Hello,

We are fitting out a training hall for one customer, an aircraft-engine maintenance school. We need one reduced-scale scissor-lift engine maintenance platform, as a single demonstrator. It will carry a small robot arm or tooling beside a dummy engine. Nobody will ever stand on it.

The dummy is held from behind by a post that stays clear of the platform. The deck must go round it from the free end. It is 120 mm wide at the tip and 230 mm wide 650 mm further back, and it hangs up to 100 mm below deck level. It must not be scratched.

The deck should carry 10 kg anywhere. The same 10 kg must also hang 200 mm outside the deck's edge. The floor of the deck should come down to 850 mm or lower and go up to at least 1,250 mm, within 20 seconds. It must stay up if air or power fails, and an emergency stop is required. We expect forty lifts a day.

Trainees should recognise the full-size article, so we want a ladder, a gate that shuts itself, and guardrails at least 140 mm high that lift off by hand. We also want to bolt M6 fixtures to the deck without drilling it.

The hall is dry and heated. Its floor can be 50 mm out of level under the platform. Compressed air is available at up to 10 bar. There are ordinary sockets for charging overnight, but no mains lead may run to the platform in use. Two people must be able to wheel it through a 900 mm doorway, and it should weigh no more than 55 kg.

This is a mid-priced job: sound standard parts, and no money spent on tooling for a single machine. We understand you have the usual general workshop for machining, sheet metal, fabrication and electrical assembly, with outside suppliers for castings, mouldings, coatings and catalogue parts.

Kind regards

The designer's answer:

**What the dummy engine and the hall demand**

The deck needs a deep opening at the rear, and the space below it must stay free. The load cases are 100 N anywhere on the floor and 100 N hung outside the edge. A third comes from setting up: the whole machine can rest on two diagonal feet. With an estimated 48 kg of machine, and the 10 kg of payload right over one of these feet, that foot takes 48 × 9.81 / 2 + 98 = 333 N.

**Two scissor stacks with a free bay between them**

One central scissor would stand where the engine hangs. I put a stack on each side instead, 402 mm apart between inner faces.

Two stages of 700 mm arms would reach 1,250 mm, but at about 46 degrees, where the deck's supports are only 488 mm apart. Three stages reach it at 29 degrees with 615 mm between supports, which suits a 945 mm deck better. I take three. The arms work from 14 to 33 degrees, and the floor travels from 754 to 1,398 mm.

**Pushing with air between two cross shafts**

At the bottom the deck rises 7.7 mm for each millimetre of push. The estimated loads at deck level are 115 N of deck, 72 N for half the stack and 98 N of payload, so the push is 285 × 7.74 = 2,210 N.

An electric actuator could do it. At 10 mm/s that is 22 W of work, or roughly 6 A from 12 V at 30 % efficiency. Forty 12-second lifts would take at most 0.8 Ah a day. The hall has air, and a valve coil needs only 0.2 A, so air wins.

Two 40 mm cylinders give 2,513 mm² × 0.8 N/mm² = 2,010 N at 8 bar, which is not enough alone. Four gas springs carry part of the dead weight, an estimated 830 N at the bottom. That leaves about 1,380 N before friction. The springs lift less than the empty deck weighs, so it still comes down by itself.

One larger cylinder in the middle would load each 20 mm shaft with 1,256 × 186 = 234 N·m at 10 bar. Two cylinders, 85 mm to each side, cut this to 1,256 × 101 = 127 N·m, or 162 MPa in the shaft. I choose 7075 for the shafts. Welding would soften it, so the cylinder lugs are welded to 6061 sleeves that are bolted on.

Each rod screws into a lower lug. Each barrel has an eye in an upper fork, with its pin across the shaft, so a one-sided load can rack the shafts without bending the barrel.

**Staying up when everything fails**

A spring-applied lock on each cylinder lets the rod out but not in, and holds 2,500 N. The valve vents when centred. Letting go of the lever, pressing the stop button or losing air therefore all leave the deck on its locks.

The price is an awkward descent, because the locks open only unloaded. The operator first holds "raise" until air bears the deck, an estimated 6 to 10 s at the top, and then swings the lever over.

**Pivots and tracks**

The arms are 40 × 20 × 2 mm tube. They turn on 10 mm shoulder screws in bronze bushes, whose flanges keep the 2 mm gap between arms.

The sliding ends run on flanged acetal rollers in slotted channels. The rear ends of the lower slots are the down stop. The upper slots are only 129 mm long between end centres, because the 9 mm strip under them holds the deck down when a load hangs outside.

**Standing level on a poor floor**

Casters alone cannot level the deck. Fixed screw feet inside the base could, but would add little stance. Four swing-out arms carry bought screw jacks, each 219 mm from its post. The jacks extend 216 mm below the floor line and retract 36 mm for travel.

Each jack puts up to 333 × 219 = 73 N·m into its post, which is 130 MPa at the foot of its 17.9 mm journal. The posts are unwelded 7075, pinned in bosses that take the weld. A roll pin in each arm and an eared washer on each post limit the swing.

**Deck, rails and hanging arm**

A frame of 20 mm square tube surrounds a tapered opening, lined with foam 25 mm deep. The floor is 1.5 mm sheet with 7 mm holes at 12 mm pitch, so an M6 screw passes almost anywhere clear of the frame. Over the frame tubes and at the margins it can't, so a loose plate of 72 × 64 mm goes there. It has nine tapped M6 holes at twice the floor's spacing, and is screwed on from below through free floor holes. At 6 mm thick it would give a screw only one diameter of thread in aluminium; I make it 10 mm, which gives 1.7.

The rail sections stand in sockets and are held by spring clips. The gate opens inward only, on spring hinges against a stop.

A 20 mm davit near the edge turns by hand. Its boom reaches 272 mm from the post, so the post's 17.9 mm journal sees 100 × 272 / 563 = 48 MPa. The boom rises 25 degrees, and on a plain bar a sling would slide inward. A bought clamp collar stops it 273 mm up the slope, which is 273 × cos 25° = 247 mm from the post.

**Making just one**

At one a year, nothing justifies a die or a mould. Tube and channel are sawn and then drilled in jigs or cut on the router. Plate and sheet are laser-cut, and most round pieces turned. The frames are TIG-welded 6061. Fits that welding would disturb, such as post bores and lug threads, are cut afterwards.

Jacks, casters, bearings, cylinders, locks, gas springs, valve and regulator are bought.

**Air, wiring and order of assembly**

Two 6 mm tubes climb from the control box inside the stack, one to the cylinders and one to the locks. Each is about 1,250 mm long, with its slack looped in the base. A 12 V, 1.2 Ah battery feeds the valve. No two board sockets are alike, so leads cannot be swapped at the board.

The base is welded first, then fitted with posts, casters and outriggers. The stack is built up stage by stage, with the cylinders placed before the upper shaft. The welded deck goes on next, then the rails and the box.

The gas springs come last, fully extended. For this the deck is propped 80 mm above its normal top, with the lower shaft bearings unbolted. Replacing a spring means doing the same again. The rod locks hold nothing then, so two screw props between base and deck must come with the machine, to bear the deck before the bearings are unbolted and then wind it up the 80 mm; their seats have to be worked out.

**Check against the brief**

- Engine clearance: met with the deck level. With the tip 20 mm from the nose foam, about 14 mm a side is left there and 16 mm at the wide end, between foam faces. With the deck down, the space below is free for about 175 mm under floor level. How far a tilted deck sways toward the engine has to be worked out. The foam stops 30 mm short of the mouth, whose bare corners must be lined too.
- Deck height: met, 754 to 1,398 mm. Jacked up by 50 mm, its lowest is 804 mm.
- 10 kg on the deck: to be tested. The lifting force suffices by calculation, at an estimated 6.5 bar with friction.
- 10 kg outside the edge: the reach is met at 247 − 40 = 207 mm, where the collar stops the sling. To be load-tested.
- Raising time: to be tested. 122 mm of stroke at 10 mm/s is 12 s. Lowering, with its 6 to 10 s of "raise" first, must be timed too.
- Holding on failure, and emergency stop: provided; to be tested.
- Forty lifts a day without mains: met for the battery. Even a minute of coil current per cycle uses 0.14 Ah. Fatigue of the welded lugs and of the arms is still to be calculated.
- Guardrails: met, 163 mm high and lifted out by hand. Ladder and self-closing gate: met.
- M6 fixtures: met with the loose plate. Nothing can be bolted through the floor over frame tubes or at its margins, and over the tracks and bearers there is only 20 mm of room below the floor for screw and nut. Held by two rows of screws, the plate puts its third row 21 mm beyond the last free holes, over the edge tube. Its own four screws fill four of the nine threads. The five left span 48 × 42 mm, but no four of them form a rectangle, so a wider fixture, or one with a screw at each of four corners, must stand with its screws clear of the tubes.
- Floor 50 mm out of level: met, as the jacks reach 216 mm below the floor line.
- 900 mm doorway: met by the present arms at 777 mm, with the front arms folded forward, the rear arms folded in behind the base and their cranks pointing aft. With the rear arms parked forward, the feet span about 1,010 mm. Whether two people can wheel it through is to be tried.
- Mass: 48.2 kg by estimate (deck 11.7, stack 14.7, base with jacks 21.8); to be weighed with the longer arms, switches, cross tubes and guard, for which 6.8 kg is left.
- Cost: not costed; supplier prices and workshop hours must be added up before release.

Weak spots remain. With the deck fully up and the payload on the swung-out davit, a side push at the rail of about 64 N tips the machine on its casters when they trail inward ((471 N × 278 − 98 N × 314) / 1,561), and about 115 N on its jacks. Longer outrigger arms must widen the stance until a trainee leaning on the rail cannot tip it; their length, the load on the posts and the fold for the doorway have to be worked out. There are no caster brakes and no interlock, so the jacks must be set before lifting. A load switch at each jack foot and a position switch at each arm must block the raising coil until all four arms are swung out and their feet bear; their mountings, and their leads past the swing joints, have to be worked out. If a foot goes light with the deck up, its jack must be cranked down first, as lowering too begins with "raise". Between base and deck, only the two cross shafts tie the stacks together. I estimate 2.4 degrees of tilt with the payload at one side, and 4.3 degrees with it on the swung-out davit. Cross tubes between the stacks, clear of the engine, must stiffen this; they are still to be sized, and the buyer must be asked what tilt the tooling allows. Nothing keeps fingers out of the closing arms, so the stack needs a guard. Open sawn tube ends need deburring by hand.

Next to be done, before release, as the model below has none of it yet: foot and arm switches, wider stance, cross tubes, guard, mouth foam and props.

design.py (build123d, millimetres) builds the pieces and their assembly, and ends with product, the parts list, where each made piece names the folder of its shop programs. Its other words: bodies: what moves as one, the first standing still; joins: how the copies of a body hold; joints: a tree, each at 0 in the pose drawn; stops: copies that meet at the end of a range; loops: pins that close a linkage; couples: gears, screws, belts and cables; cables: drawn only; order: each copy with the way it comes from, and how far; show: about six seconds of the product at work; carries: the load of its use; yearly: how many are made in a year; spec: the ratings, loads, sizes and flows of such a product; drives: what moves each axis; tools: tool points with their payload. Part 1 of 4:

FILE: design.py
"""Scissor lift platform: a reduced-scale engine maintenance stand with two air cylinders, four outrigger jacks and a railed deck."""
import math
from collections import defaultdict

from build123d import *


def sin(angle):
    return math.sin(math.radians(angle))


def cos(angle):
    return math.cos(math.radians(angle))


def tan(angle):
    return math.tan(math.radians(angle))


# ---------------------------------------------------------------- Stock sections
SQUARE = 20  # square tube of frames and rails
WIDE = 40  # the long side of the rectangular tube
WIDE_WALL, SQUARE_WALL = 2, 1.5
PLUG_HEAD, PLUG_SHANK, PLUG_GRIP = 3, 10, 0.04
THIN_PLATE, THICK_PLATE = 3, 5
CLEAR_M4, CLEAR_M6, CLEAR_M8, CLEAR_M10 = 4.5, 6.6, 9, 11
LEAD_IN = 0.5
ROLL_PIN, ROLL_PIN_BORE = 4, 2.4  # ISO 8752
COLLAR_HOLE, COLLAR_SPIGOT = 25, 24.9  # a boss or socket that is welded through both walls of a tube

# ---------------------------------------------------------------- Scissor stack
ARM_SPAN, ARM_END = 700, 20
ARM_ANGLE = 15
LOWEST_ANGLE = 14  # the rollers stand at the ends of their slots
PIVOT_Z = 200
STACK_Y = 222  # the plane between an inner and an outer arm
ARM_GAP = 2
HALF_SPAN = ARM_SPAN / 2
REACH, RISE = HALF_SPAN * cos(ARM_ANGLE), HALF_SPAN * sin(ARM_ANGLE)
TOP_PIVOT_Z = PIVOT_Z + 6 * RISE
INNER_FACE, OUTER_FACE = STACK_Y - ARM_GAP / 2 - SQUARE, STACK_Y + ARM_GAP / 2 + SQUARE
PIN_D, PIN_PLAY = 10, 0.05  # ISO 7379 shoulder screw
PIVOT_SHOULDER, TRACK_SHOULDER = 45, 65
BUSH_SEAT, BUSH_FLANGE_D, BUSH_FLANGE = 14, 18, 1.25  # leaves 0.5 end play
SPACER_FLANGE = ARM_GAP - 0.1  # the bushes of the inner arms keep the gap
PRESS, CLOSE_IN = 0.06, 0.05  # interference of pressed metal pieces; a bush is reamed over size, as pressing closes it

# Tracks
TRACK_W, TRACK_H, TRACK_WALL, TRACK_L = 60, 40, 3, 939
TRACK_PIVOT = 24  # from the channel's back to the pins
LOWER_TRACK_X = -397
SLOT_W = 14
ROLLER_D, ROLLER_BORE, ROLLER_FLANGE_D, ROLLER_FLANGE = 13.8, 10.2, 22, 2.2
SLOT_FROM, SLOT_TO = 365, round(ARM_SPAN * cos(LOWEST_ANGLE) - (SLOT_W - ROLLER_D) / 2, 1)  # from the fixed pivot; the rear end is the down stop
UPPER_SLOT_FROM = 550  # short, as the strip under it holds the deck down against a load on the davit
ROLLER_FLOAT, ROLLER_END_PLAY = 0.2, 0.1
SHORT_ROLLER = STACK_Y + TRACK_W / 2 + ROLLER_FLOAT - OUTER_FACE - BUSH_FLANGE - ROLLER_END_PLAY
LONG_ROLLER = TRACK_W / 2 + ROLLER_FLOAT + ARM_GAP / 2 - ROLLER_END_PLAY

# Cross shafts and cylinders
BEARING_AT = 245  # from the arm's middle
BEARING_HOLES, BEARING_FLANGE, BEARING_H = 90, 11, 33  # UCFL204
ACCESS_D = 17
SHAFT_D, SHAFT_L, SHAFT_SEAT_D, SHAFT_SEAT_L = 20, 398, 19.96, 34
SLEEVE_D, SLEEVE_L, SLEEVE_BOLT = 25, 246, 108
SLEEVE_WALL, SLEEVE_BORE, SLEEVE_HOLE = 2.5, 20.3, 6.4
BLOCK_SIDE, BLOCK_HEEL, BLOCK_NOSE = 20, 9, 32  # from the shaft's axis
BLOCK_TAP = 17.5  # the thread is cut after welding, so it ends short of the sleeve
CYLINDER_BORE, CYLINDER_WALL, CYLINDER_Y = 40, 1, 85  # one to each side of the middle
CYLINDER_ROD, STROKE, STROKE_SPARE = 16, 125, 3  # the spare lies behind the pistons at the down stop
CYLINDER_THREAD, CYLINDER_PITCH, CYLINDER_STUD, JAM_NUT = 12, 1.25, 22, 6
CYLINDER_CAP, CYLINDER_CAP_D, PISTON = 24, 44, 24
TANG_W, TANG_R, TANG_AT = 12, 10, 11  # the pivot eye behind the barrel's rear face
FORK_GAP, FORK_HOLE, FORK_CLEAR = 12.5, 10.2, 1
FORK_PIN_L, FORK_PIN_HEAD_D, FORK_PIN_HEAD = 25, 14, 2  # the grooved pin of a DIN 71752 fork
FORK_GROOVE_D, FORK_GROOVE, FORK_GROOVE_AT, FORK_CLIP = 8, 1.05, 20.5, 1  # DIN 6799
BARREL_L = 2 * CYLINDER_CAP + PISTON + STROKE
NOSE_THREAD, NOSE_PITCH, NOSE_L = 30, 1.5, 20
LOCK_D, LOCK_L, LOCK_PORT = 48, 80, 50
PORT_D, PORT_PITCH, PORT_DEPTH, PORT_SEAT, PORT_STUD = 9.7, 0.907, 9, 15, 7  # G1/8
TEE_ARM, TEE_UNDER, TEE_ALONG = 17, 45, (90, 320)  # under the cylinders, and along them from the upper shaft
AIR_BAR, AIR_BAR_MOST = 8, 10


def shaft_distance(angle):
    return math.hypot(2 * BEARING_AT * cos(angle), (2 * ARM_SPAN - 2 * BEARING_AT) * sin(angle))


LIFT_DOWN = shaft_distance(ARM_ANGLE) - shaft_distance(LOWEST_ANGLE)
LIFT_UP = STROKE - STROKE_SPARE - LIFT_DOWN
CYLINDER_END = BLOCK_NOSE + JAM_NUT  # from a shaft's axis
FORK_PIN_AT = CYLINDER_END - TANG_AT
FORK_FLOOR, FORK_NOSE = FORK_PIN_AT - TANG_R - FORK_CLEAR, CYLINDER_END - FORK_CLEAR
ROD_L = round(shaft_distance(LOWEST_ANGLE)) - 2 * CYLINDER_END - CYLINDER_CAP - STROKE_SPARE

# Gas springs: together they carry 55 to 60 % of the empty deck at every height, which so always comes down by its weight
SPRING_FORCES, SPRING_EYE = {"Gas spring": 400, "Short gas spring": 100}, 5
# extended length and stroke; each has stroke to spare with the deck fully up, so that only the cylinders end the lift
SPRINGS = {"Gas spring": (290, 100), "Short gas spring": (252, 80)}
LONG_POST_AT, SHORT_POST_AT, BRACKET_AT = 265, 75, 95  # from the arm's middle
BRACKET_H, BRACKET_HOLE = 32, 18
POST_SPIGOT, POST_TAIL, POST_COLLAR_D = 12, 10, 14  # the seats in the first and the second wall
POST_JOURNAL, POST_TIP, POST_LEAD = 7.9, 8.5, 1
POST_LAND, POST_RELIEF = 4, 11.7
KEEP_GROOVE_D, KEEP_GROOVE, KEEP_AT = 8, 4.2, 14.6  # under the collar; a roll pin across the tube lies in it
KEEP_OFFSET = (KEEP_GROOVE_D + KEEP_GROOVE) / 2
SHORT_COLLAR = 13
LONG_COLLAR = SHORT_COLLAR + SQUARE + ARM_GAP
CLIP_GROOVE_D, CLIP_GROOVE, CLIP_AT = 6, 0.75, 5.25  # DIN 6799

# ---------------------------------------------------------------- Base
BASE_TOP = PIVOT_Z - TRACK_PIVOT
BASE_MID = BASE_TOP - SQUARE / 2
FRONT_X, REAR_X = -398, 520  # the two cross members
CROSS_L = 656
VENT_D, VENTS_Y = 6, (-120, -84)
SIDE_BAR_L = 962
BEAM_L, BEAM_Z = 728, 97
STRUT_ANGLE, OUTER_STRUT_Y, INNER_STRUT_Y = 45, 266, 232
STRUT_RISE = BASE_TOP - SQUARE - BEAM_Z - SQUARE / 2
DIAGONAL_ANGLE = 33
DIAGONAL_L = (REAR_X - FRONT_X - WIDE) / cos(DIAGONAL_ANGLE)
HALF_DIAGONAL_L = DIAGONAL_L / 2 - SQUARE / 2 / sin(2 * DIAGONAL_ANGLE)
KNEE_ANGLE, KNEE_TIP = 13, 22
KNEE_SCARF = (BASE_TOP - BEAM_Z) / sin(KNEE_ANGLE)  # where its axis meets the track
KNEE_L = round(KNEE_SCARF + KNEE_TIP)
CASTER_Y, CASTER_WHEEL, CASTER_TRAIL = 296, 65, 18
CASTER_HEADINGS = {"near front": 180, "far front": 140, "near rear": 180, "far rear": 90}
CASTER_H = BEAM_Z - SQUARE / 2 - THIN_PLATE
CASTER_PAD, CASTER_HOLES = (66, 64), (46, 44)

# Outriggers
OUTRIGGER_Y, OUTRIGGER_Z = 312, 260
OUTRIGGER_TAIL, OUTRIGGER_L = 27, 264
STUB_D = 20
BOSS_D, BOSS_TOP_D, BOSS_H, BOSS_RIM = 30, 23, 10, 3  # it stands on the cross member and takes the weld, so that the post stays hard
STUB_FOOT_D, STUB_FOOT_L = 19.96, 31
JOURNAL_D, JOURNAL_TAP, JOURNAL_DRILL = 17.9, 16, 19
SWING_BUSH_BORE, SWING_SEAT, SWING_FLANGE_D, SWING_FLANGE = 18, 22, 28, 3
STUB_L = OUTRIGGER_Z - SQUARE / 2 - SWING_FLANGE - (BASE_TOP - SQUARE)
FRICTION_WASHER, CAP_WASHER = 1.5, 2.5
DISC_OUTSIDE, DISC_BORE, DISC_T, DISC_FITTED = 35.5, 18.3, 0.9, 1.4  # DIN 2093 C, 2.05 free: 750 N, for 4.5 N m of friction
STOP_WASHER_D, STOP_EAR_R, STOP_EAR_W = 36, 26, 8
DRIVE_SQUARE, DRIVE_HOLE, DRIVE_H = 14, 14.2, 3.5  # the post's end, which keeps the stop washer from turning
STOP_PIN_D, STOP_PIN_BORE, STOP_PIN_L, STOP_PIN_AT = 6, 3.6, 28, 22  # ISO 8752; on the arm's axis, from the post
JOURNAL_L = SWING_FLANGE + SQUARE + FRICTION_WASHER + DISC_FITTED + THIN_PLATE
JACK_ALONG, JACK_OFFSET = 200, 90
JACK_PLATE, JACK_HOLES = 80, 56
JACK_BACK = JACK_OFFSET - WIDE / 2 - THICK_PLATE
JACK_TUBE_D, JACK_BORE, JACK_LOW, JACK_TOP = 50, 45, 42, 324
JACK_UP, JACK_DOWN, JACK_LEAD = 36, 216, 4
JACK_FOOT, JACK_PIN_AT, CHAIN_AT, CRANK_R, CRANK_Z = (135, 80), 45, (25.1, 33), 140, 336
CHAIN_TOP, CHAIN_LINKS, CHAIN_PITCH = OUTRIGGER_Z + 3, 6, 13.5
# The stops of a far arm, as angles from +X; the near arms mirror them. The front arms stay clear of ladder, box, air tube and stop button, the rear cranks of the stack
SWING_STOPS = {"Front stop washer": (90, 210), "Rear stop washer": (-50, 165)}
# name, corner x, side, angle of the arm, hand of the jack, angle of the crank, stop washer
OUTRIGGERS = [
    ("near front", FRONT_X, -1, -127, -1, -131, "Front stop washer"),
    ("far front", FRONT_X, 1, 126, 1, 160, "Front stop washer"),
    ("near rear", REAR_X, -1, -57, 1, -21, "Rear stop washer"),
    ("far rear", REAR_X, 1, 84, -1, -60, "Rear stop washer"),
]

# ---------------------------------------------------------------- Deck
DECK_FRONT, DECK_REAR, DECK_HALF = -430, 515, 360
DECK_UNDER = TOP_PIVOT_Z + TRACK_PIVOT
DECK_MID = DECK_UNDER + SQUARE / 2
FLOOR_T, FLOOR_SET_BACK = 1.5, 2
FLOOR_Z = DECK_UNDER + SQUARE + FLOOR_T
HOLE_D, HOLE_PITCH, ROW_PITCH = 7, 12, 10.4
FIELD_FRONT, FIELD_REAR, FIELD_SIDE, FIELD_MARGIN = -392, 480, 326, 30
NOSE_X, NOSE_HALF, TAPER = -235, 95, 5  # the opening for the engine
INNER_TUBE_L = (DECK_REAR - SQUARE - NOSE_X) / cos(TAPER)
MOUTH_HALF = 159
BEARER_X, BEARER_PITCH, BEARERS = -285, 195, 5
BEARER_L = DECK_HALF - PLUG_HEAD - STACK_Y - TRACK_W / 2
NOTCH_L, NOTCH_H = 19, 30  # room for the sliding pin
BUMPER_D, BUMPER_FLAT, BUMPER_L, NOSE_BUMPER_L = 28, 11, 345, 186

# Guardrails
RAIL_POST_L, POST_INSET, RAIL_GAP = 143, 17, 0.5
RAIL_Z = FLOOR_Z + RAIL_POST_L + SQUARE / 2
SOCKET, SOCKET_WALL, SOCKET_H, CLIP_Z, CLIP_HOLE = 25, 2, 28, 12, 4
SIDE_RAIL_Y, FRONT_RAIL_X, REAR_RAIL_X = 345, -412, 498
NEAR_RAIL_X, FAR_RAIL_X, INNER_RAIL_X, REAR_RAIL_Y = -203, -390, -150, 203
RAIL_LONG, RAIL_SHORT, RAIL_INNER, RAIL_REAR, RAIL_FLARE = 238, 226, 312, 128, 100
INNER_RAIL_IN = 13  # from the edge of the opening
FLARE_X, FLARE_Y, FLARE_ANGLE = 392, 160, 25
NOSE_RAIL_X, NOSE_RAIL_Y = -165, 116
NOSE_FIRST, NOSE_SECOND, NOSE_TURN_1, NOSE_TURN_2 = 80, 76, 15, 35
NOSE_FRONT = 2 * (NOSE_RAIL_Y - NOSE_FIRST * sin(NOSE_TURN_1) - NOSE_SECOND * sin(NOSE_TURN_2))

# Gate
GATE_W, GATE_H, GATE_GAP, GATE_LIFT = 172, 134, 13, 8  # to clear it when its post leans in the socket
GATE_X = NEAR_RAIL_X + POST_INSET - SQUARE / 2 - GATE_GAP  # its hinged edge
GATE_SLOT, GATE_LIP, GATE_POCKET, GATE_CORE, GATE_BORE = 6, 1.8, 11, 8, 4.2  # 20 x 20 slot 6 profile
GUSSET = 18
HINGE_H, HINGE_LEAF, HINGE_KNUCKLE, HINGE_T, HINGE_Z = 30, 24, 8, 2.5, (48, 112)
HINGE_HOLES, HINGE_ROW, RIVET_HOLE, GATE_SWING = 16, (GATE_GAP + SQUARE) / 2, 4.1, 178

# Ladder
LADDER_X, LADDER_INSIDE = -295, 84
STILE_UPPER, STILE_LOWER = 283, 203
STILE_TOP = FLOOR_Z - PLUG_HEAD
RUNGS, RUNG_PITCH, RUNG_FIRST, RUNG_W, RUNG_T = 8, 64, 14, 35, 5

# Davit and level
DAVIT_X, DAVIT_Y = 150, -320
DAVIT_D, DAVIT_POST_L, BOOM_L, BOOM_ANGLE = 20, 186, 292, 25
BOOM_COLLAR_D, BOOM_COLLAR_W, BOOM_STOP = 40, 15, 265  # the collar's outer face, along the boom, keeps the sling from sliding inward
DAVIT_SOCKET_D, DAVIT_SOCKET_H = 28, 43
DAVIT_FLOOR_HOLE, DAVIT_FLOOR_LAND = 36, 2  # room for the seam between socket and bearer
DAVIT_JOURNAL_L, DAVIT_TAIL_D, DAVIT_TAIL_L = 23, 12, 16
DAVIT_SEAT_L, DAVIT_BORE, DAVIT_SCREW_Z = 21, 13, 13
KNUCKLE_D, KNUCKLE_W, KNUCKLE_SEAT, KNUCKLE_CHAMFER, KNUCKLE_HOLE = 34, 26, 8, 2, 20.1
LEVEL_X, LEVEL_Y = -266, 291
LEVEL_D, LEVEL_RIM_D, LEVEL_H, LEVEL_RIM = 54, 58, 45, 8
VIAL_D, VIAL_SEAT, VIAL_H, LEVEL_TAP, LEVEL_DRILL = 30, 30.2, 9, 15, 20

# Loose plate for M6 fixtures, drawn where it spans the tube in front of the opening
FIXTURE_X, FIXTURE_Y = -248, 156
FIXTURE_PLATE, FIXTURE_T = (72, 64), 10
FIXTURE_HOLES = [(i * 2 * HOLE_PITCH, j * 2 * ROW_PITCH) for j in (-1, 0, 1) for i in (-1, 0, 1)]  # each over a hole of the floor

# ---------------------------------------------------------------- Control box (x to the right, y up, z out of its back)
BOX_Y, BOX_Z = -20, 138
BOX_SIDE, BOX_DEPTH, BOX_WALL, BOX_R, LID_H = 160, 56, 2.5, 10, 14
LID_TOP = BOX_DEPTH + LID_H
LID_SCREWS = 140
BOX_PLATE = (140, 104)
BOX_SCREW_X, BOX_SCREW_Y = 60, (2, -55)
GROMMET_X, GROMMET_Z = 28, 36
LEVER_AT, STOP_AT, CHARGE_AT = (0, 14), (26, 32), (-12, 26)
LEVER_THROW, LEVER_SCREW_Z, STOP_TRAVEL = 30, 11, 3
BATTERY = (97, 52, 43)
BATTERY_Y = (BATTERY[1] - BOX_SIDE) / 2 + BOX_WALL  # it stands on the lower wall
BATTERY_PAD, PAD_SQUEEZED = (90, 16, 3), 2
STRAP_T, STRAP_W, STRAP_R, STRAP_INSIDE, STRAP_END = 1, 16, 1, 98.4, 68
LIP_W, LIP_H, LIP_AT = 24, 14, BATTERY_Y + BATTERY[1] / 2 - BOX_SCREW_Y[1] + 0.7  # over the battery
BOARD, BOARD_T, BOARD_AT, BOARD_HOLES = (90, 50), 1.6, (8, 22), (82, 42)
SPACER_H, CLEAR_M3, HEAD_ROOM = 10, 3.4, 7  # the board's spacers, and room for their screws in the box plate
BOARD_Z = BOX_WALL + SPACER_H
PLUG_PITCH = {"PH": 2, "XH": 2.5, "VH": 3.96}  # of each JST series
LEAD_D = {"PH": 1.4, "XH": 1.4, "VH": 1.8}  # over the insulation, to suit its crimp contacts: AWG 24, and AWG 20 in VH
# pin 1 of each JST socket, its series and its number of pins: no two are alike, so no two leads can change places
BOARD_PLUGS = {"J1": (-12, -18, "VH", 2), "J2": (-39, 3, "XH", 2), "J3": (8, 18, "XH", 3), "J4": (-28, 18, "XH", 4), "J6": (-28, -18, "PH", 2)}
VALVE_AT, VALVE_BODY, VALVE_L, VALVE_HOLES = (12, 37), (64, 27, 18), 136, 44
REGULATOR_AT, REGULATOR_SIDE, REGULATOR_HOLES = (-40, -26), 38, 30
INLET_Y, INLET_TAB, INLET_OUT, INLET_HOLE = -215, 34, 21, 12.5
TUBE_D, AIR_WAY, NEEDLE_SEAT = 6, 4, 1.5
CABLE_D, CABLES_APART = 3.5, 3.6


# ================================================================ Features
def rod(diameter, start, end, at=(0, 0), plane=Plane.XY, mode=Mode.ADD):
    """A cylinder along the plane's normal."""
    with Locations(plane.location * Pos(*at, (start + end) / 2)):
        Cylinder(diameter / 2, abs(end - start), mode=mode)


def bore(diameter, start, end, at=(0, 0), plane=Plane.XY):
    rod(diameter, start, end, at, plane, Mode.SUBTRACT)


def block(x0, x1, y0, y1, z0, z1, mode=Mode.ADD):
    with Locations(((x0 + x1) / 2, (y0 + y1) / 2, (z0 + z1) / 2)):
        Box(abs(x1 - x0), abs(y1 - y0), abs(z1 - z0), mode=mode)


ALONG_Y = Plane((0, 0, 0), x_dir=(0, 0, 1), z_dir=(0, 1, 0))  # places on it are (z, x)


def corners(x, y):
    return [(i * x / 2, j * y / 2) for j in (-1, 1) for i in (-1, 1)]


def turned(*outline):
    """A solid about Z from its half section, given as (diameter, z)."""
    with BuildPart() as part:
        with BuildSketch(Plane.XZ):
            Polygon(*[(d / 2, z) for d, z in outline], align=None)
        revolve(axis=Axis.Z)
    return part.part


def drill_point(diameter):
    return diameter / 2 / tan(59)


def tapped_hole(size, core, top, thread, drilled, way=-1):
    """A blind tapped hole on the Z axis, with its drill's point."""
    return turned((0, top), (size, top), (size, top + way * thread), (core, top + way * thread), (core, top + way * drilled), (0, top + way * (drilled + drill_point(core))))


def sawn_tube(length, width=SQUARE, height=SQUARE, wall=SQUARE_WALL, start=0, end=0):
    """Box tube along X from 0 to length; start and end are its mitres, about Z."""
    with BuildPart() as tube:
        with BuildSketch(Plane.YZ.offset(-width)):
            Rectangle(width, height)
            Rectangle(width - 2 * wall, height - 2 * wall, mode=Mode.SUBTRACT)
        extrude(amount=length + 2 * width)
        split(bisect_by=Plane((0, 0, 0), z_dir=(cos(start), -sin(start), 0)), keep=Keep.TOP)
        split(bisect_by=Plane((length, 0, 0), z_dir=(cos(end), -sin(end), 0)), keep=Keep.BOTTOM)
    return tube.part


def round_tube(diameter, wall, start, end):
    with BuildPart() as tube:
        with BuildSketch(Plane.XY.offset(start)):
            Circle(diameter / 2)
            Circle(diameter / 2 - wall, mode=Mode.SUBTRACT)
        extrude(amount=end - start)
    return tube.part


def round_bar(diameter, length):
    with BuildPart() as bar:
        with BuildSketch():
            Circle(diameter / 2)
        extrude(amount=length)
    return bar.part


def cut_plate(width, height, thickness, holes=(), hole_d=0, corner=0):
    with BuildPart() as plate:
        with BuildSketch():
            RectangleRounded(width, height, corner) if corner else Rectangle(width, height)
            if holes:
                with Locations(*holes):
                    Circle(hole_d / 2, mode=Mode.SUBTRACT)
        extrude(amount=thickness)
    return plate.part


def flanged_sleeve(bore_d, body_d, length, flange_d, flange):
    """The body runs from z = 0 to length; the flange lies under it."""
    mouth = bore_d + 2 * LEAD_IN
    return turned((bore_d, LEAD_IN - flange), (mouth, -flange), (flange_d, -flange), (flange_d, 0), (body_d, 0), (body_d, length - LEAD_IN), (body_d - 2 * LEAD_IN, length),
                  (mouth, length), (bore_d, length - LEAD_IN))


def bent_wire(diameter, radius, *points):
    with BuildPart() as wire:
        with BuildLine() as path:
            FilletPolyline(*points, radius=radius)
        with BuildSketch(Plane(path.line @ 0, z_dir=path.line % 0)):
            Circle(diameter / 2)
        sweep()
    return wire.part


# ================================================================ Base
def make_cross_member():
    with BuildPart() as member:
        add(sawn_tube(CROSS_L, WIDE, SQUARE, WIDE_WALL))
        for side in (-1, 1):
            bore(COLLAR_HOLE, -SQUARE, SQUARE, (CROSS_L / 2 + side * OUTRIGGER_Y, 0))
            bore(ROLL_PIN, -WIDE, WIDE, (0, CROSS_L / 2 + side * OUTRIGGER_Y), ALONG_Y)
        for y in VENTS_Y:
            bore(VENT_D, 0, SQUARE, (CROSS_L / 2 + y, 0))
    return member.part


def make_side_bar():
    return sawn_tube(SIDE_BAR_L)


def make_caster_beam():
    return sawn_tube(BEAM_L)


def make_strut():
    return sawn_tube(STRUT_RISE / sin(STRUT_ANGLE), start=-STRUT_ANGLE, end=-STRUT_ANGLE)


def make_long_diagonal():
    return sawn_tube(DIAGONAL_L, start=-DIAGONAL_ANGLE, end=-DIAGONAL_ANGLE)


def make_half_diagonal():
    return sawn_tube(HALF_DIAGONAL_L, start=DIAGONAL_ANGLE, end=2 * DIAGONAL_ANGLE - 90)


def make_knee_brace():
    with BuildPart() as knee:
        add(sawn_tube(KNEE_L, start=KNEE_ANGLE))
        split(bisect_by=Plane((KNEE_SCARF, 0, 0), z_dir=(sin(KNEE_ANGLE), cos(KNEE_ANGLE), 0)), keep=Keep.BOTTOM)
    return knee.part


def track(pivot, slot_from):
    """A channel along X with its back on z = 0: a pivot hole and a slot through both walls."""
    with BuildPart() as channel:
        with BuildSketch(Plane.YZ):
            Rectangle(TRACK_W, TRACK_H, align=(Align.CENTER, Align.MIN))
            with Locations((0, TRACK_WALL)):
                Rectangle(TRACK_W - 2 * TRACK_WALL, TRACK_H, align=(Align.CENTER, Align.MIN), mode=Mode.SUBTRACT)
        extrude(amount=TRACK_L)
        with BuildSketch(Plane.XZ):
            with Locations((pivot, TRACK_PIVOT)):
                Circle(SLOT_W / 2)
            with Locations((pivot + (slot_from + SLOT_TO) / 2, TRACK_PIVOT)):
                SlotCenterToCenter(SLOT_TO - slot_from, SLOT_W)
        extrude(amount=TRACK_W, both=True, mode=Mode.SUBTRACT)
    return channel.part


LOWER_TRACK_PIVOT = -REACH - LOWER_TRACK_X
UPPER_TRACK_PIVOT = -REACH - DECK_FRONT - THIN_PLATE


def make_lower_track():
    return track(LOWER_TRACK_PIVOT, SLOT_FROM)


def make_upper_track():
    return track(UPPER_TRACK_PIVOT, UPPER_SLOT_FROM)


def make_track_end():
    return cut_plate(TRACK_W, TRACK_H, THIN_PLATE)


def make_caster_pad():
    return cut_plate(*CASTER_PAD, THIN_PLATE, corners(*CASTER_HOLES), CLEAR_M6, 4)


BOX_PLATE_Y = BASE_TOP - BOX_Z - BOX_PLATE[1] / 2  # its middle, on the box
BOX_PLATE_HOLES = [(i * BOX_SCREW_X, y - BOX_PLATE_Y) for y in BOX_SCREW_Y for i in (-1, 1)]
BOARD_SCREWS = [(BOARD_AT[0] + x, BOARD_AT[1] + y) for x, y in corners(*BOARD_HOLES)]


def make_box_plate():
    with BuildPart() as plate:
        add(cut_plate(*BOX_PLATE, THIN_PLATE, BOX_PLATE_HOLES, CLEAR_M4, 4))
        for x, y in BOARD_SCREWS[:2]:
            bore(HEAD_ROOM, 0, THIN_PLATE, (x, y - BOX_PLATE_Y))
    return plate.part


def make_inlet_tab():
    return cut_plate(INLET_TAB, SQUARE, THICK_PLATE, [(INLET_OUT - INLET_TAB / 2, 0)], INLET_HOLE)


# ================================================================ Outriggers
def make_post_boss():
    """The spigot lies under z = 0, in the cross member."""
    with BuildPart() as boss:
        add(turned((STUB_D, -SQUARE), (COLLAR_SPIGOT - 2 * LEAD_IN, -SQUARE), (COLLAR_SPIGOT, LEAD_IN - SQUARE), (COLLAR_SPIGOT, 0), (BOSS_D, 0), (BOSS_D, BOSS_RIM),
                   (BOSS_TOP_D, BOSS_H), (STUB_D, BOSS_H)))
        bore(ROLL_PIN, -BOSS_D, BOSS_D, (0, -SQUARE / 2), Plane.YZ)
    return boss.part


def make_outrigger_post():
    top = STUB_L + JOURNAL_L
    with BuildPart() as post:
        add(turned((0, 0), (STUB_FOOT_D - 2 * LEAD_IN, 0), (STUB_FOOT_D, LEAD_IN), (STUB_FOOT_D, STUB_FOOT_L), (STUB_D, STUB_FOOT_L), (STUB_D, STUB_L), (JOURNAL_D, STUB_L),
                   (JOURNAL_D, top - LEAD_IN), (JOURNAL_D - 2 * LEAD_IN, top), (0, top)))
        add(tapped_hole(8, 6.8, top, JOURNAL_TAP, JOURNAL_DRILL), mode=Mode.SUBTRACT)
        with BuildSketch(Plane.XY.offset(top)):
            Circle(STUB_D)
            Rectangle(DRIVE_SQUARE, DRIVE_SQUARE, mode=Mode.SUBTRACT)
        extrude(amount=-DRIVE_H, mode=Mode.SUBTRACT)
        bore(ROLL_PIN, -STUB_D, STUB_D, (0, SQUARE / 2), Plane.YZ)
    return post.part


def make_outrigger_arm():
    with BuildPart() as arm:
        add(sawn_tube(OUTRIGGER_L, WIDE, SQUARE, WIDE_WALL))
        bore(SWING_SEAT, -SQUARE, SQUARE, (OUTRIGGER_TAIL, 0))
        bore(STOP_PIN_D, -SQUARE, SQUARE, (OUTRIGGER_TAIL + STOP_PIN_AT, 0))
    return arm.part


def stop_washer(first, last):
    """The arm's stop pin swings between its two ears."""
    with BuildPart() as plate:
        with BuildSketch():
            Circle(STOP_WASHER_D / 2)
            for angle, side in ((first, -1), (last, 1)):
                with Locations(Rot(0, 0, angle) * Pos(STOP_EAR_R / 2, side * (STOP_PIN_D + STOP_EAR_W) / 2)):
                    RectangleRounded(STOP_EAR_R, STOP_EAR_W, THIN_PLATE / 2)
            Rectangle(DRIVE_HOLE, DRIVE_HOLE, mode=Mode.SUBTRACT)
        extrude(amount=THIN_PLATE)
    return plate.part


def make_front_stop_washer():
    return stop_washer(*SWING_STOPS["Front stop washer"])


def make_rear_stop_washer():
    return stop_washer(*SWING_STOPS["Rear stop washer"])


def make_swing_bush():
    return flanged_sleeve(SWING_BUSH_BORE, SWING_SEAT + PRESS, SQUARE, SWING_FLANGE_D, SWING_FLANGE)


def make_jack_plate():
    return cut_plate(JACK_PLATE, JACK_PLATE, THICK_PLATE, corners(JACK_HOLES, JACK_HOLES), CLEAR_M8, 3)


# ================================================================ Scissor stack
# For each kind of arm: whether its first end is a rounded foot, whether it takes a bearing, and where it takes a spring post, on its outboard (1) or inboard (-1) face.
ARMS = {
    "Lower inner arm": (True, True, None),
    "Lower outer arm": (True, False, None),
    "Middle inner arm": (False, False, (-LONG_POST_AT, 1)),
    "Middle outer arm": (False, False, None),
    "Upper inner arm": (True, True, (-SHORT_POST_AT, -1)),
    "Upper outer arm": (True, False, (LONG_POST_AT, -1)),
}
ARM_PINS = (-HALF_SPAN, 0, HALF_SPAN)
BEARING_BOLTS = (BEARING_AT - BEARING_HOLES / 2, BEARING_AT + BEARING_HOLES / 2)


def keep_pin_at(x, face):
    """Where the pin that keeps a spring post crosses the tube, as (z, x)."""
    return face * (SQUARE / 2 - KEEP_AT), x - KEEP_OFFSET


def post_seat(x, face):
    bore(POST_SPIGOT, 0, face * SQUARE, (x, 0))
    bore(POST_TAIL, -face * SQUARE, 0, (x, 0))  # the post ends flush in the second wall
    bore(ROLL_PIN, -WIDE, WIDE, keep_pin_at(x, face), ALONG_Y)


def scissor_arm(foot, bearing, post):
    with BuildPart() as arm:
        with Locations((-HALF_SPAN - ARM_END, 0, 0)):
            add(sawn_tube(ARM_SPAN + 2 * ARM_END, WIDE, SQUARE, WIDE_WALL))
        if foot:
            with BuildSketch(Plane.XY.shift_origin((-HALF_SPAN, 0, 0))):
                Rectangle(WIDE, 2 * WIDE, align=(Align.MAX, Align.CENTER))
                Circle(ARM_END, mode=Mode.SUBTRACT)
            extrude(amount=SQUARE, both=True, mode=Mode.SUBTRACT)
        for x in ARM_PINS:
            bore(BUSH_SEAT, -SQUARE, SQUARE, (x, 0))
        if bearing:
            for x in BEARING_BOLTS:
                bore(CLEAR_M10, -SQUARE, 0, (x, 0))
                bore(ACCESS_D, 0, SQUARE, (x, 0))
        if post:
            post_seat(*post)
    return arm.part


def make_lower_inner_arm():
    return scissor_arm(*ARMS["Lower inner arm"])


def make_lower_outer_arm():
    return scissor_arm(*ARMS["Lower outer arm"])


def make_middle_inner_arm():
    return scissor_arm(*ARMS["Middle inner arm"])


def make_middle_outer_arm():
    return scissor_arm(*ARMS["Middle outer arm"])


def make_upper_inner_arm():
    return scissor_arm(*ARMS["Upper inner arm"])


def make_upper_outer_arm():
    return scissor_arm(*ARMS["Upper outer arm"])


def make_pivot_bush():
    return flanged_sleeve(PIN_D + CLOSE_IN, BUSH_SEAT + PRESS, SQUARE, BUSH_FLANGE_D, BUSH_FLANGE)


def make_spacer_bush():
    """Its flange lies between two arms, and its end stands out under the pin's head or washer."""
    return flanged_sleeve(PIN_D + CLOSE_IN, BUSH_SEAT + PRESS, SQUARE + BUSH_FLANGE, BUSH_FLANGE_D, SPACER_FLANGE)


def make_short_roller():
    return flanged_sleeve(ROLLER_BORE, ROLLER_D, SHORT_ROLLER, ROLLER_FLANGE_D, ROLLER_FLANGE)


def make_long_roller():
    return flanged_sleeve(ROLLER_BORE, ROLLER_D, LONG_ROLLER, ROLLER_FLANGE_D, ROLLER_FLANGE)


def make_spring_bracket():
    with BuildPart() as bracket:
        add(sawn_tube(BRACKET_H, WIDE, SQUARE, WIDE_WALL))
        post_seat(BRACKET_HOLE, 1)
    return bracket.part


def spring_post(collar):
    """The spigot lies under z = 0; the gas spring's eye sits between the collar and an E-clip."""
    spigot, tail, tip, groove = POST_SPIGOT + PRESS, POST_TAIL + PRESS, collar + POST_TIP, collar + CLIP_AT
    low, high = -KEEP_AT - KEEP_GROOVE / 2, -KEEP_AT + KEEP_GROOVE / 2
    with BuildPart() as post:
        add(turned((0, -SQUARE), (tail - 2 * LEAD_IN, -SQUARE), (tail, LEAD_IN - SQUARE), (tail, low), (KEEP_GROOVE_D, low), (KEEP_GROOVE_D, high),
                   (POST_RELIEF, high), (POST_RELIEF, -POST_LAND - LEAD_IN), (spigot, -POST_LAND), (spigot, 0), (POST_COLLAR_D, 0), (POST_COLLAR_D, collar),
                   (POST_JOURNAL, collar), (POST_JOURNAL, tip - POST_LEAD), (POST_JOURNAL - 2 * POST_LEAD, tip), (0, tip)))
        add(round_tube(POST_COLLAR_D, (POST_COLLAR_D - CLIP_GROOVE_D) / 2, groove, groove + CLIP_GROOVE), mode=Mode.SUBTRACT)
    return post.part


def make_long_spring_post():
    return spring_post(LONG_COLLAR)


def make_short_spring_post():
    return spring_post(SHORT_COLLAR)


def make_cross_shaft():
    with BuildPart() as shaft:
        end, seat = SHAFT_L / 2, SHAFT_L / 2 - SHAFT_SEAT_L
        add(turned((0, 0), (SHAFT_D, 0), (SHAFT_D, seat), (SHAFT_SEAT_D, seat), (SHAFT_SEAT_D, end - LEAD_IN), (SHAFT_SEAT_D - 2 * LEAD_IN, end), (0, end)))
        mirror(about=Plane.XY)
        for side in (-1, 1):
            bore(SLEEVE_HOLE, -SHAFT_D, SHAFT_D, (side * SLEEVE_BOLT, 0), ALONG_Y)
    return shaft.part


def make_shaft_sleeve():
    with BuildPart() as sleeve:
        add(round_tube(SLEEVE_D, (SLEEVE_D - SLEEVE_BORE) / 2, -SLEEVE_L / 2, SLEEVE_L / 2))
        for side in (-1, 1):
            bore(SLEEVE_HOLE, -SLEEVE_D, SLEEVE_D, (side * SLEEVE_BOLT, 0), ALONG_Y)
    return sleeve.part


def make_cylinder_block():
    """A lug, coped to lie on the sleeve."""
    with BuildPart() as piece:
        block(BLOCK_HEEL, BLOCK_NOSE, -BLOCK_SIDE / 2, BLOCK_SIDE / 2, -BLOCK_SIDE / 2, BLOCK_SIDE / 2)
        bore(SLEEVE_D, -BLOCK_SIDE, BLOCK_SIDE)
        bore(CYLINDER_THREAD - CYLINDER_PITCH, 0, BLOCK_NOSE, plane=Plane.YZ)
        bore(CYLINDER_THREAD, BLOCK_NOSE - BLOCK_TAP, BLOCK_NOSE, plane=Plane.YZ)
    return piece.part


def make_cylinder_fork():
    """A forked lug, coped to lie on the sleeve. Its pin lies across the shaft, so a shaft that racks does not bend the cylinder."""
    with BuildPart() as fork:
        block(BLOCK_HEEL, FORK_NOSE, -BLOCK_SIDE / 2, BLOCK_SIDE / 2, -BLOCK_SIDE / 2, BLOCK_SIDE / 2)
        bore(SLEEVE_D, -BLOCK_SIDE, BLOCK_SIDE)
        block(FORK_FLOOR, FORK_NOSE, -FORK_GAP / 2, FORK_GAP / 2, -BLOCK_SIDE, BLOCK_SIDE, Mode.SUBTRACT)
        bore(FORK_HOLE, -BLOCK_SIDE, BLOCK_SIDE, (0, FORK_PIN_AT), ALONG_Y)
    return fork.part


# ================================================================ Deck
def edge_y(x):
    """Half the width of the opening."""
    return NOSE_HALF + (x - NOSE_X) * tan(TAPER)


def make_deck_side():
    return sawn_tube(DECK_REAR - DECK_FRONT - SQUARE, start=45, end=-45)


def make_deck_front():
    return sawn_tube(2 * DECK_HALF - SQUARE, start=45, end=-45)


REAR_TUBE_L = DECK_HALF - SQUARE / 2 - MOUTH_HALF


def make_deck_rear():
    return sawn_tube(REAR_TUBE_L, start=45)


def make_deck_cross():
    return sawn_tube(2 * (DECK_HALF - SQUARE))


def make_deck_inner():
    return sawn_tube(INNER_TUBE_L, start=TAPER, end=TAPER)


def make_bearer():
    return sawn_tube(BEARER_L, WIDE, SQUARE, WIDE_WALL)


DAVIT_BEARER_L = DECK_HALF - SQUARE - edge_y(DAVIT_X) - SQUARE / cos(TAPER)
DAVIT_SEAT = DAVIT_Y + DECK_HALF - SQUARE  # along the bearer


def make_davit_bearer():
    with BuildPart() as bearer:
        add(sawn_tube(DAVIT_BEARER_L, WIDE, SQUARE, WIDE_WALL, end=TAPER))
        bore(COLLAR_HOLE, -SQUARE, SQUARE, (DAVIT_SEAT, 0))
    return bearer.part


def make_notched_bearer():
    with BuildPart() as bearer:
        add(sawn_tube(BEARER_L, WIDE, SQUARE, WIDE_WALL))
        block(0, NOTCH_L, -WIDE / 2, NOTCH_H - WIDE / 2, -SQUARE, SQUARE, Mode.SUBTRACT)
    return bearer.part


FLOOR_OUTLINE = [
    (DECK_FRONT + FLOOR_SET_BACK, 0), (NOSE_X, 0), (NOSE_X, NOSE_HALF), (DECK_REAR - FLOOR_SET_BACK, edge_y(DECK_REAR - FLOOR_SET_BACK)),
    (DECK_REAR - FLOOR_SET_BACK, DECK_HALF - FLOOR_SET_BACK), (DECK_FRONT + FLOOR_SET_BACK, DECK_HALF - FLOOR_SET_BACK),
]


def floor_rows():
    """The perforation, row by row: its y, the x of its first hole and its number of holes."""
    rows = []
    for k in range(int(FIELD_SIDE / ROW_PITCH)):
        y, first = (k + 1) * ROW_PITCH, FIELD_FRONT + k % 2 * HOLE_PITCH / 2
        last = min(FIELD_REAR, max(NOSE_X - FIELD_MARGIN / 2, NOSE_X + (y - FIELD_MARGIN - NOSE_HALF) / tan(TAPER)))
        rows.append((y, first, int((last - first) / HOLE_PITCH) + 1))
    return rows


FLOOR_HOLES = [(first + i * HOLE_PITCH, y) for y, first, count in floor_rows() for i in range(count)]
DAVIT_ON_FLOOR = (DAVIT_X, -DAVIT_Y)  # the near half lies turned over
DAVIT_FLOOR_HOLES = [at for at in FLOOR_HOLES if math.dist(at, DAVIT_ON_FLOOR) > (DAVIT_FLOOR_HOLE + HOLE_D) / 2 + DAVIT_FLOOR_LAND]


def floor_sheet(perforation, *more):
    holes = [Wire.make_circle(d / 2, Plane((x, y, 0))) for d, (x, y) in [*[(HOLE_D, at) for at in perforation], *more]]
    with BuildPart() as floor:
        extrude(Face(Wire.make_polygon(FLOOR_OUTLINE), holes), amount=FLOOR_T, dir=(0, 0, 1), clean=False)
    return floor.part


def make_floor_half():
    return floor_sheet(FLOOR_HOLES)


def make_davit_floor_half():
    return floor_sheet(DAVIT_FLOOR_HOLES, (DAVIT_FLOOR_HOLE, DAVIT_ON_FLOOR))


def make_fixture_plate():
    return cut_plate(*FIXTURE_PLATE, FIXTURE_T, FIXTURE_HOLES, 6, 4)  # M6


def make_socket():
    with BuildPart() as socket:
        add(sawn_tube(SOCKET_H, SOCKET, SOCKET, SOCKET_WALL))
        bore(CLIP_HOLE, -SOCKET, SOCKET, (CLIP_Z, 0))
    return socket.part


def make_rail_post():
    with BuildPart() as post:
        add(sawn_tube(RAIL_POST_L))
        bore(CLIP_HOLE, -SQUARE, SQUARE, (CLIP_Z, 0))
    return post.part


HINGE_RIVETS = [z + side * HINGE_HOLES / 2 for z in HINGE_Z for side in (-1, 1)]


def make_hinge_post():
    with BuildPart() as post:
        add(make_rail_post())
        for x in HINGE_RIVETS:
            bore(RIVET_HOLE, -SQUARE, 0, (x, 0))
    return post.part


RAIL_END = PLUG_HEAD + RAIL_GAP
RAILS = {"Long rail": RAIL_LONG, "Short rail": RAIL_SHORT, "Inner rail": RAIL_INNER, "Rear rail": RAIL_REAR, "Flare rail": RAIL_FLARE}


def make_long_rail():
    return sawn_tube(RAIL_LONG - 2 * RAIL_END)


def make_short_rail():
    return sawn_tube(RAIL_SHORT - 2 * RAIL_END)


def make_inner_rail():
    return sawn_tube(RAIL_INNER - 2 * RAIL_END)


def make_rear_rail():
    return sawn_tube(RAIL_REAR - 2 * RAIL_END)


def make_flare_rail():
    return sawn_tube(RAIL_FLARE - 2 * RAIL_END)


NOSE_MITRE_1, NOSE_MITRE_2 = (NOSE_TURN_2 - NOSE_TURN_1) / 2, (90 - NOSE_TURN_2) / 2


def make_nose_end_rail():
    return sawn_tube(NOSE_FIRST, end=-NOSE_MITRE_1)


def make_nose_corner_rail():
    return sawn_tube(NOSE_SECOND, start=NOSE_MITRE_1, end=-NOSE_MITRE_2)


def make_nose_front_rail():
    return sawn_tube(NOSE_FRONT, start=NOSE_MITRE_2, end=-NOSE_MITRE_2)


def slot_profile():
    """The outline of the slotted gate profile."""
    half, lip, core = SQUARE / 2, SQUARE / 2 - GATE_LIP, GATE_CORE / 2
    flank = [(half, GATE_SLOT / 2), (lip, GATE_SLOT / 2), (lip, GATE_POCKET / 2), (lip - 1.4, GATE_POCKET / 2), (core, core - 1.3)]
    side = [(half, -half), *[(u, -v) for u, v in flank], *flank[::-1]]
    return [(u * c - v * s, u * s + v * c) for c, s in ((1, 0), (0, 1), (-1, 0), (0, -1)) for u, v in side]


def gate_bar(length):
    with BuildPart() as bar:
        with BuildSketch(Plane.YZ):
            Polygon(*slot_profile(), align=None)
            Circle(GATE_BORE / 2, mode=Mode.SUBTRACT)
        extrude(amount=length)
    return bar.part


def make_gate_stile():
    return gate_bar(GATE_H)


def make_gate_rail():
    return gate_bar(GATE_W - 2 * SQUARE)


GUSSET_OUTLINE = [(0, 0), (GUSSET, 0), (GUSSET, THIN_PLATE), (THIN_PLATE, GUSSET), (0, GUSSET)]


def make_gate_gusset():
    with BuildPart() as gusset:
        with BuildSketch():
            Polygon(*GUSSET_OUTLINE, align=None)
        extrude(amount=THIN_PLATE)
    return gusset.part


def make_upper_stile():
    return sawn_tube(STILE_UPPER, WIDE, SQUARE, WIDE_WALL)


def make_lower_stile():
    return sawn_tube(STILE_LOWER, WIDE, SQUARE, WIDE_WALL)


def flat_bar(length):
    with BuildPart() as bar:
        with BuildSketch(Plane.YZ):
            Rectangle(RUNG_W, RUNG_T)
        extrude(amount=length)
    return bar.part


def make_rung():
    return flat_bar(LADDER_INSIDE)


def make_gate_stop():
    return flat_bar(GATE_GAP)


def make_davit_socket():
    """The floor's top is z = 0; the shoulder stands on the bearer, and the spigot passes through it."""
    end = -FLOOR_T - SQUARE
    with BuildPart() as socket:
        add(turned((0, end), (COLLAR_SPIGOT - 2 * LEAD_IN, end), (COLLAR_SPIGOT, end + LEAD_IN), (COLLAR_SPIGOT, -FLOOR_T), (DAVIT_SOCKET_D, -FLOOR_T),
                   (DAVIT_SOCKET_D, DAVIT_SOCKET_H), (0, DAVIT_SOCKET_H)))
        floor = DAVIT_SOCKET_H - DAVIT_SEAT_L
        add(turned((0, floor - drill_point(SWING_SEAT)), (SWING_SEAT, floor), (SWING_SEAT, DAVIT_SOCKET_H), (0, DAVIT_SOCKET_H)), mode=Mode.SUBTRACT)
        bore(DAVIT_BORE, end, DAVIT_SOCKET_H)
        bore(5, 0, DAVIT_SOCKET_D, (DAVIT_SCREW_Z, 0), ALONG_Y)  # M5
    return socket.part


def make_davit_post():
    """The shoulder is z = 0; under it lie the journal and a tail for the set screw."""
    neck, tip = -DAVIT_JOURNAL_L, -DAVIT_JOURNAL_L - DAVIT_TAIL_L
    return turned((0, tip), (DAVIT_TAIL_D - 2 * LEAD_IN, tip), (DAVIT_TAIL_D, tip + LEAD_IN), (DAVIT_TAIL_D, neck), (JOURNAL_D - 2 * LEAD_IN, neck), (JOURNAL_D, neck + LEAD_IN),
                  (JOURNAL_D, 0), (DAVIT_D, 0), (DAVIT_D, DAVIT_POST_L), (0, DAVIT_POST_L))

def make_davit_boom():
    return round_bar(DAVIT_D, BOOM_L)


KNUCKLE_WAYS = (-90, BOOM_ANGLE)  # the seats of post and boom


def make_davit_knuckle():
    with BuildPart() as knuckle:
        rod(KNUCKLE_D, -KNUCKLE_W / 2, KNUCKLE_W / 2)
        chamfer(knuckle.edges().filter_by(GeomType.CIRCLE), KNUCKLE_CHAMFER)
        for angle in KNUCKLE_WAYS:
            with Locations(Plane((0, 0, 0), z_dir=(cos(angle), sin(angle), 0))):
                add(turned((0, KNUCKLE_SEAT - drill_point(KNUCKLE_HOLE)), (KNUCKLE_HOLE, KNUCKLE_SEAT), (KNUCKLE_HOLE, KNUCKLE_D), (0, KNUCKLE_D)), mode=Mode.SUBTRACT)
    return knuckle.part


def make_level_housing():
    rim, edge = LEVEL_H - LEVEL_RIM, 2 * LEAD_IN
    with BuildPart() as housing:
        add(turned((0, 0), (LEVEL_D - 2 * edge, 0), (LEVEL_D, edge), (LEVEL_D, rim), (LEVEL_RIM_D, rim), (LEVEL_RIM_D, LEVEL_H - edge), (LEVEL_RIM_D - 2 * edge, LEVEL_H), (0, LEVEL_H)))
        bore(VIAL_SEAT, LEVEL_H - VIAL_H, LEVEL_H)
        add(tapped_hole(6, 5, 0, LEVEL_TAP, LEVEL_DRILL, way=1), mode=Mode.SUBTRACT)
    return housing.part


# ================================================================ Inside the control box
def make_battery_strap():
    leg, top = STRAP_INSIDE / 2 + STRAP_T / 2, BATTERY[2] + PAD_SQUEEZED + STRAP_T / 2
    with BuildPart() as strap:
        with BuildSketch(Plane.XZ):
            with BuildLine():
                FilletPolyline((-STRAP_END, STRAP_T / 2), (-leg, STRAP_T / 2), (-leg, top), (leg, top), (leg, STRAP_T / 2), (STRAP_END, STRAP_T / 2), radius=STRAP_R + STRAP_T / 2)
                offset(amount=STRAP_T / 2, kind=Kind.INTERSECTION)
            make_face()
        extrude(amount=STRAP_W / 2, both=True)
        with BuildSketch(Plane.YZ):
            with BuildLine():
                FilletPolyline((0, top), (LIP_AT + STRAP_T / 2, top), (LIP_AT + STRAP_T / 2, top - LIP_H), radius=STRAP_R + STRAP_T / 2)
                offset(amount=STRAP_T / 2, kind=Kind.INTERSECTION)
            make_face()
        extrude(amount=LIP_W / 2, both=True)
        block(-LIP_W, LIP_W, STRAP_W, 2 * LIP_AT, 0, top + STRAP_T / 2 - LIP_H, Mode.SUBTRACT)
        for side in (-1, 1):
            block(side * STRAP_END, side * (STRAP_END + STRAP_W), -STRAP_W, STRAP_W, -STRAP_W, STRAP_W, Mode.SUBTRACT)
            bore(CLEAR_M4, -1, 2 * STRAP_T, (side * BOX_SCREW_X, 0))
    return strap.part


def make_control_board():
    return cut_plate(*BOARD, BOARD_T, corners(*BOARD_HOLES), 3.2)


# ================================================================ Bought: fasteners and plugs
def hexagon(across, start, end, mode=Mode.ADD):
    with BuildSketch(Plane.XY.offset(start)) as outline:
        RegularPolygon(across / 2, 6, major_radius=False)
    extrude(outline.sketch, amount=end - start, mode=mode)


def shank(size, length):
    return turned((0, -length), (size - 1, -length), (size, 0.5 - length), (size, 0), (0, 0))


def cap_screw(size, length, head, key):
    with BuildPart() as screw:
        add(turned((0, 0), (head, 0), (head, 0.9 * size), (head - 0.2 * size, size), (0, size)))
        add(shank(size, length))
        hexagon(key, 0.45 * size, size, Mode.SUBTRACT)
    return screw.part


def button_screw(size, length, head, height, key):
    with BuildPart() as screw:
        with BuildSketch(Plane.XZ):
            with BuildLine():
                Polyline((0.2 * head, height), (0, height), (0, 0), (head / 2, 0), (head / 2, 0.15 * height))
                RadiusArc((head / 2, 0.15 * height), (0.2 * head, height), -0.55 * head)
            make_face()
        revolve(axis=Axis.Z)
        add(shank(size, length))
        hexagon(key, 0.35 * height, height, Mode.SUBTRACT)
    return screw.part


def hex_bolt(size, length, across, height):
    with BuildPart() as bolt:
        hexagon(across, 0, height)
        add(shank(size, length))
    return bolt.part


def tapping_screw(size, length, head, height):
    with BuildPart() as screw:
        add(turned((0, -length), (0.2 * size, -length), (size, 0.8 * size - length), (size, 0), (head, 0), (head, 0.55 * height), (0.66 * head, height), (0, height)))
        block(-head / 4, head / 4, -0.4, 0.4, height / 2, height, Mode.SUBTRACT)
        block(-0.4, 0.4, -head / 4, head / 4, height / 2, height, Mode.SUBTRACT)
    return screw.part


def nut(size, across, height, collar=0):
    with BuildPart() as piece:
        hexagon(across, 0, height)
        if collar:
            add(turned((0, height), (0.94 * across, height), (0.8 * across, collar), (0, collar)))
        bore(size, 0, max(height, collar))
    return piece.part


def washer(inside, outside, thickness):
    return round_tube(outside, (outside - inside) / 2, 0, thickness)


def shoulder_screw(shoulder):
    d = PIN_D - PIN_PLAY
    with BuildPart() as screw:
        add(turned((0, -shoulder - 13), (7, -shoulder - 13), (8, -shoulder - 12.5), (8, -shoulder), (d - LEAD_IN, -shoulder), (d, LEAD_IN - shoulder), (d, 0), (16, 0), (16, 6.3), (14.6, 7), (0, 7)))
        hexagon(5, 3, 7, Mode.SUBTRACT)
    return screw.part


def set_screw(size, length, key):
    with BuildPart() as screw:
        add(shank(size, length))
        hexagon(key, -0.4 * length, 0, Mode.SUBTRACT)
    return screw.part


def dowel(diameter, length, inside=0):
    lead = diameter / 10
    return turned((inside, 0), (diameter - 2 * lead, 0), (diameter, lead), (diameter, length - lead), (diameter - 2 * lead, length), (inside, length))


def make_board_spacer():
    return nut(3, 5.5, SPACER_H)


def make_disc_spring():
    return turned((DISC_BORE, DISC_FITTED - DISC_T), (DISC_OUTSIDE, 0), (DISC_OUTSIDE, DISC_T), (DISC_BORE, DISC_FITTED))


def make_blind_rivet():
    """As set, through a hinge leaf and a tube's wall."""
    grip = HINGE_T + SQUARE_WALL
    return turned((2, 1.3), (5, 1.3), (8, 0.4), (8, 0), (4, 0), (4, -grip), (5.6, -grip), (5.6, -grip - 2), (4, -grip - 4), (2, -grip - 4))


def make_slot_nut():
    """Under z = 0, the profile's face, and along X."""
    with BuildPart() as bar:
        with BuildSketch(Plane.YZ):
            flank = [(2.9, -0.4), (2.9, -GATE_LIP), (5, -GATE_LIP), (5, -3.1), (3.3, -4.6)]
            Polygon(*flank[::-1], *[(-y, z) for y, z in flank], align=None)
        extrude(amount=HINGE_HOLES / 2 + 5, both=True)
        for side in (-1, 1):
            bore(4, -5, 0, (side * HINGE_HOLES / 2, 0))
    return bar.part


def e_clip(groove, outside, thickness, mouth):
    with BuildPart() as clip:
        add(washer(groove, outside, thickness))
        block(0, outside, -mouth / 2, mouth / 2, 0, thickness, Mode.SUBTRACT)
    return clip.part


def make_fork_pin():
    """The head lies under z = 0."""
    d = PIN_D - PIN_PLAY
    with BuildPart() as pin:
        add(turned((0, -FORK_PIN_HEAD), (FORK_PIN_HEAD_D, -FORK_PIN_HEAD), (FORK_PIN_HEAD_D, 0), (d, 0), (d, FORK_PIN_L - 1), (d - 2, FORK_PIN_L), (0, FORK_PIN_L)))
        add(round_tube(PIN_D, (PIN_D - FORK_GROOVE_D) / 2, FORK_GROOVE_AT, FORK_GROOVE_AT + FORK_GROOVE), mode=Mode.SUBTRACT)
    return pin.part


def tube_plug(width, wall):
    """The head lies behind x = 0, the shank in the tube."""
    with BuildPart() as plug:
        block(-PLUG_HEAD, 0, -width / 2, width / 2, -SQUARE / 2, SQUARE / 2)
        chamfer(plug.faces().sort_by(Axis.X)[0].edges(), 1)
        across, high = width / 2 - wall + PLUG_GRIP, SQUARE / 2 - wall + PLUG_GRIP
        block(0, PLUG_SHANK, 0.8 - across, across - 0.8, 0.8 - high, high - 0.8)
        for x in (PLUG_SHANK / 3, PLUG_SHANK - 2):
            block(x, x + 1, -across, across, -high, high)  # ribs, 0.5 over the bore when free and drawn as squeezed
        block(0, PLUG_SHANK, 2 - across, across - 2, 2 - high, high - 2, Mode.SUBTRACT)
    return plug.part


def make_r_clip():
    """The straight leg lies along X through the socket; the bent one grips its side."""
    side = SOCKET / 2 + 1.5
    return bent_wire(3, 4, (-15.5, 0, 0), (30, 0, 0), (30, side + 2, 0), (18, side + 2, 0), (10, side, 0), (-4, side, 0), (-12, side + 3, 0))


def bumper(length):
    with BuildPart() as foam:
        with BuildSketch(Plane.YZ):
            with Locations((BUMPER_FLAT, 0)):
                Circle(BUMPER_D / 2)
            Rectangle(BUMPER_D, BUMPER_D, align=(Align.MAX, Align.CENTER), mode=Mode.SUBTRACT)
        extrude(amount=length)
    return foam.part


def make_vial():
    return turned((0, 0), (VIAL_D, 0), (VIAL_D, VIAL_H), (VIAL_D - 6, VIAL_H + 1), (0, VIAL_H + 1))


# ================================================================ Bought: casters (on the floor, about the swivel axis)
def make_caster_plate():
    with BuildPart() as plate:
        with Locations((0, 0, CASTER_H - 2.5)):
            add(cut_plate(62, 60, 2.5, corners(*CASTER_HOLES), CLEAR_M6, 5))
        add(turned((0, 68), (16, 68), (16, 70.9), (10, 70.9), (10, 76), (36, 76), (40, CASTER_H - 2.5), (0, CASTER_H - 2.5)))
    return plate.part


def make_caster_fork():
    axle = (-CASTER_TRAIL, CASTER_WHEEL / 2)
    with BuildPart() as fork:
        with BuildSketch(Plane.XZ):
            Polygon((axle[0] - 7, axle[1] - 5), (axle[0] + 3, axle[1] - 7), (14, 62), (14, 72), (-20, 72), (-26, 56), align=None)
        extrude(amount=15, both=True)
        block(-40, 40, -13, 13, 0, 71, Mode.SUBTRACT)
        rod(41, 71, 75.9)
        bore(10.1, 70, 77)
        rod(6, -15, 15, axle[::-1], ALONG_Y)
        for side in (-1, 1):
            rod(11, side * 15, side * 18, axle[::-1], ALONG_Y)
    return fork.part


def make_caster_hub():
    with BuildPart() as hub:
        add(turned((6.1, -12.8), (13, -12.8), (13, -4), (44, -4), (44, -10), (50, -10), (50, 10), (44, 10), (44, 4), (13, 4), (13, 12.8), (6.1, 12.8)))
        with PolarLocations(14.5, 6):
            Box(17, 3, 18)
    return hub.part
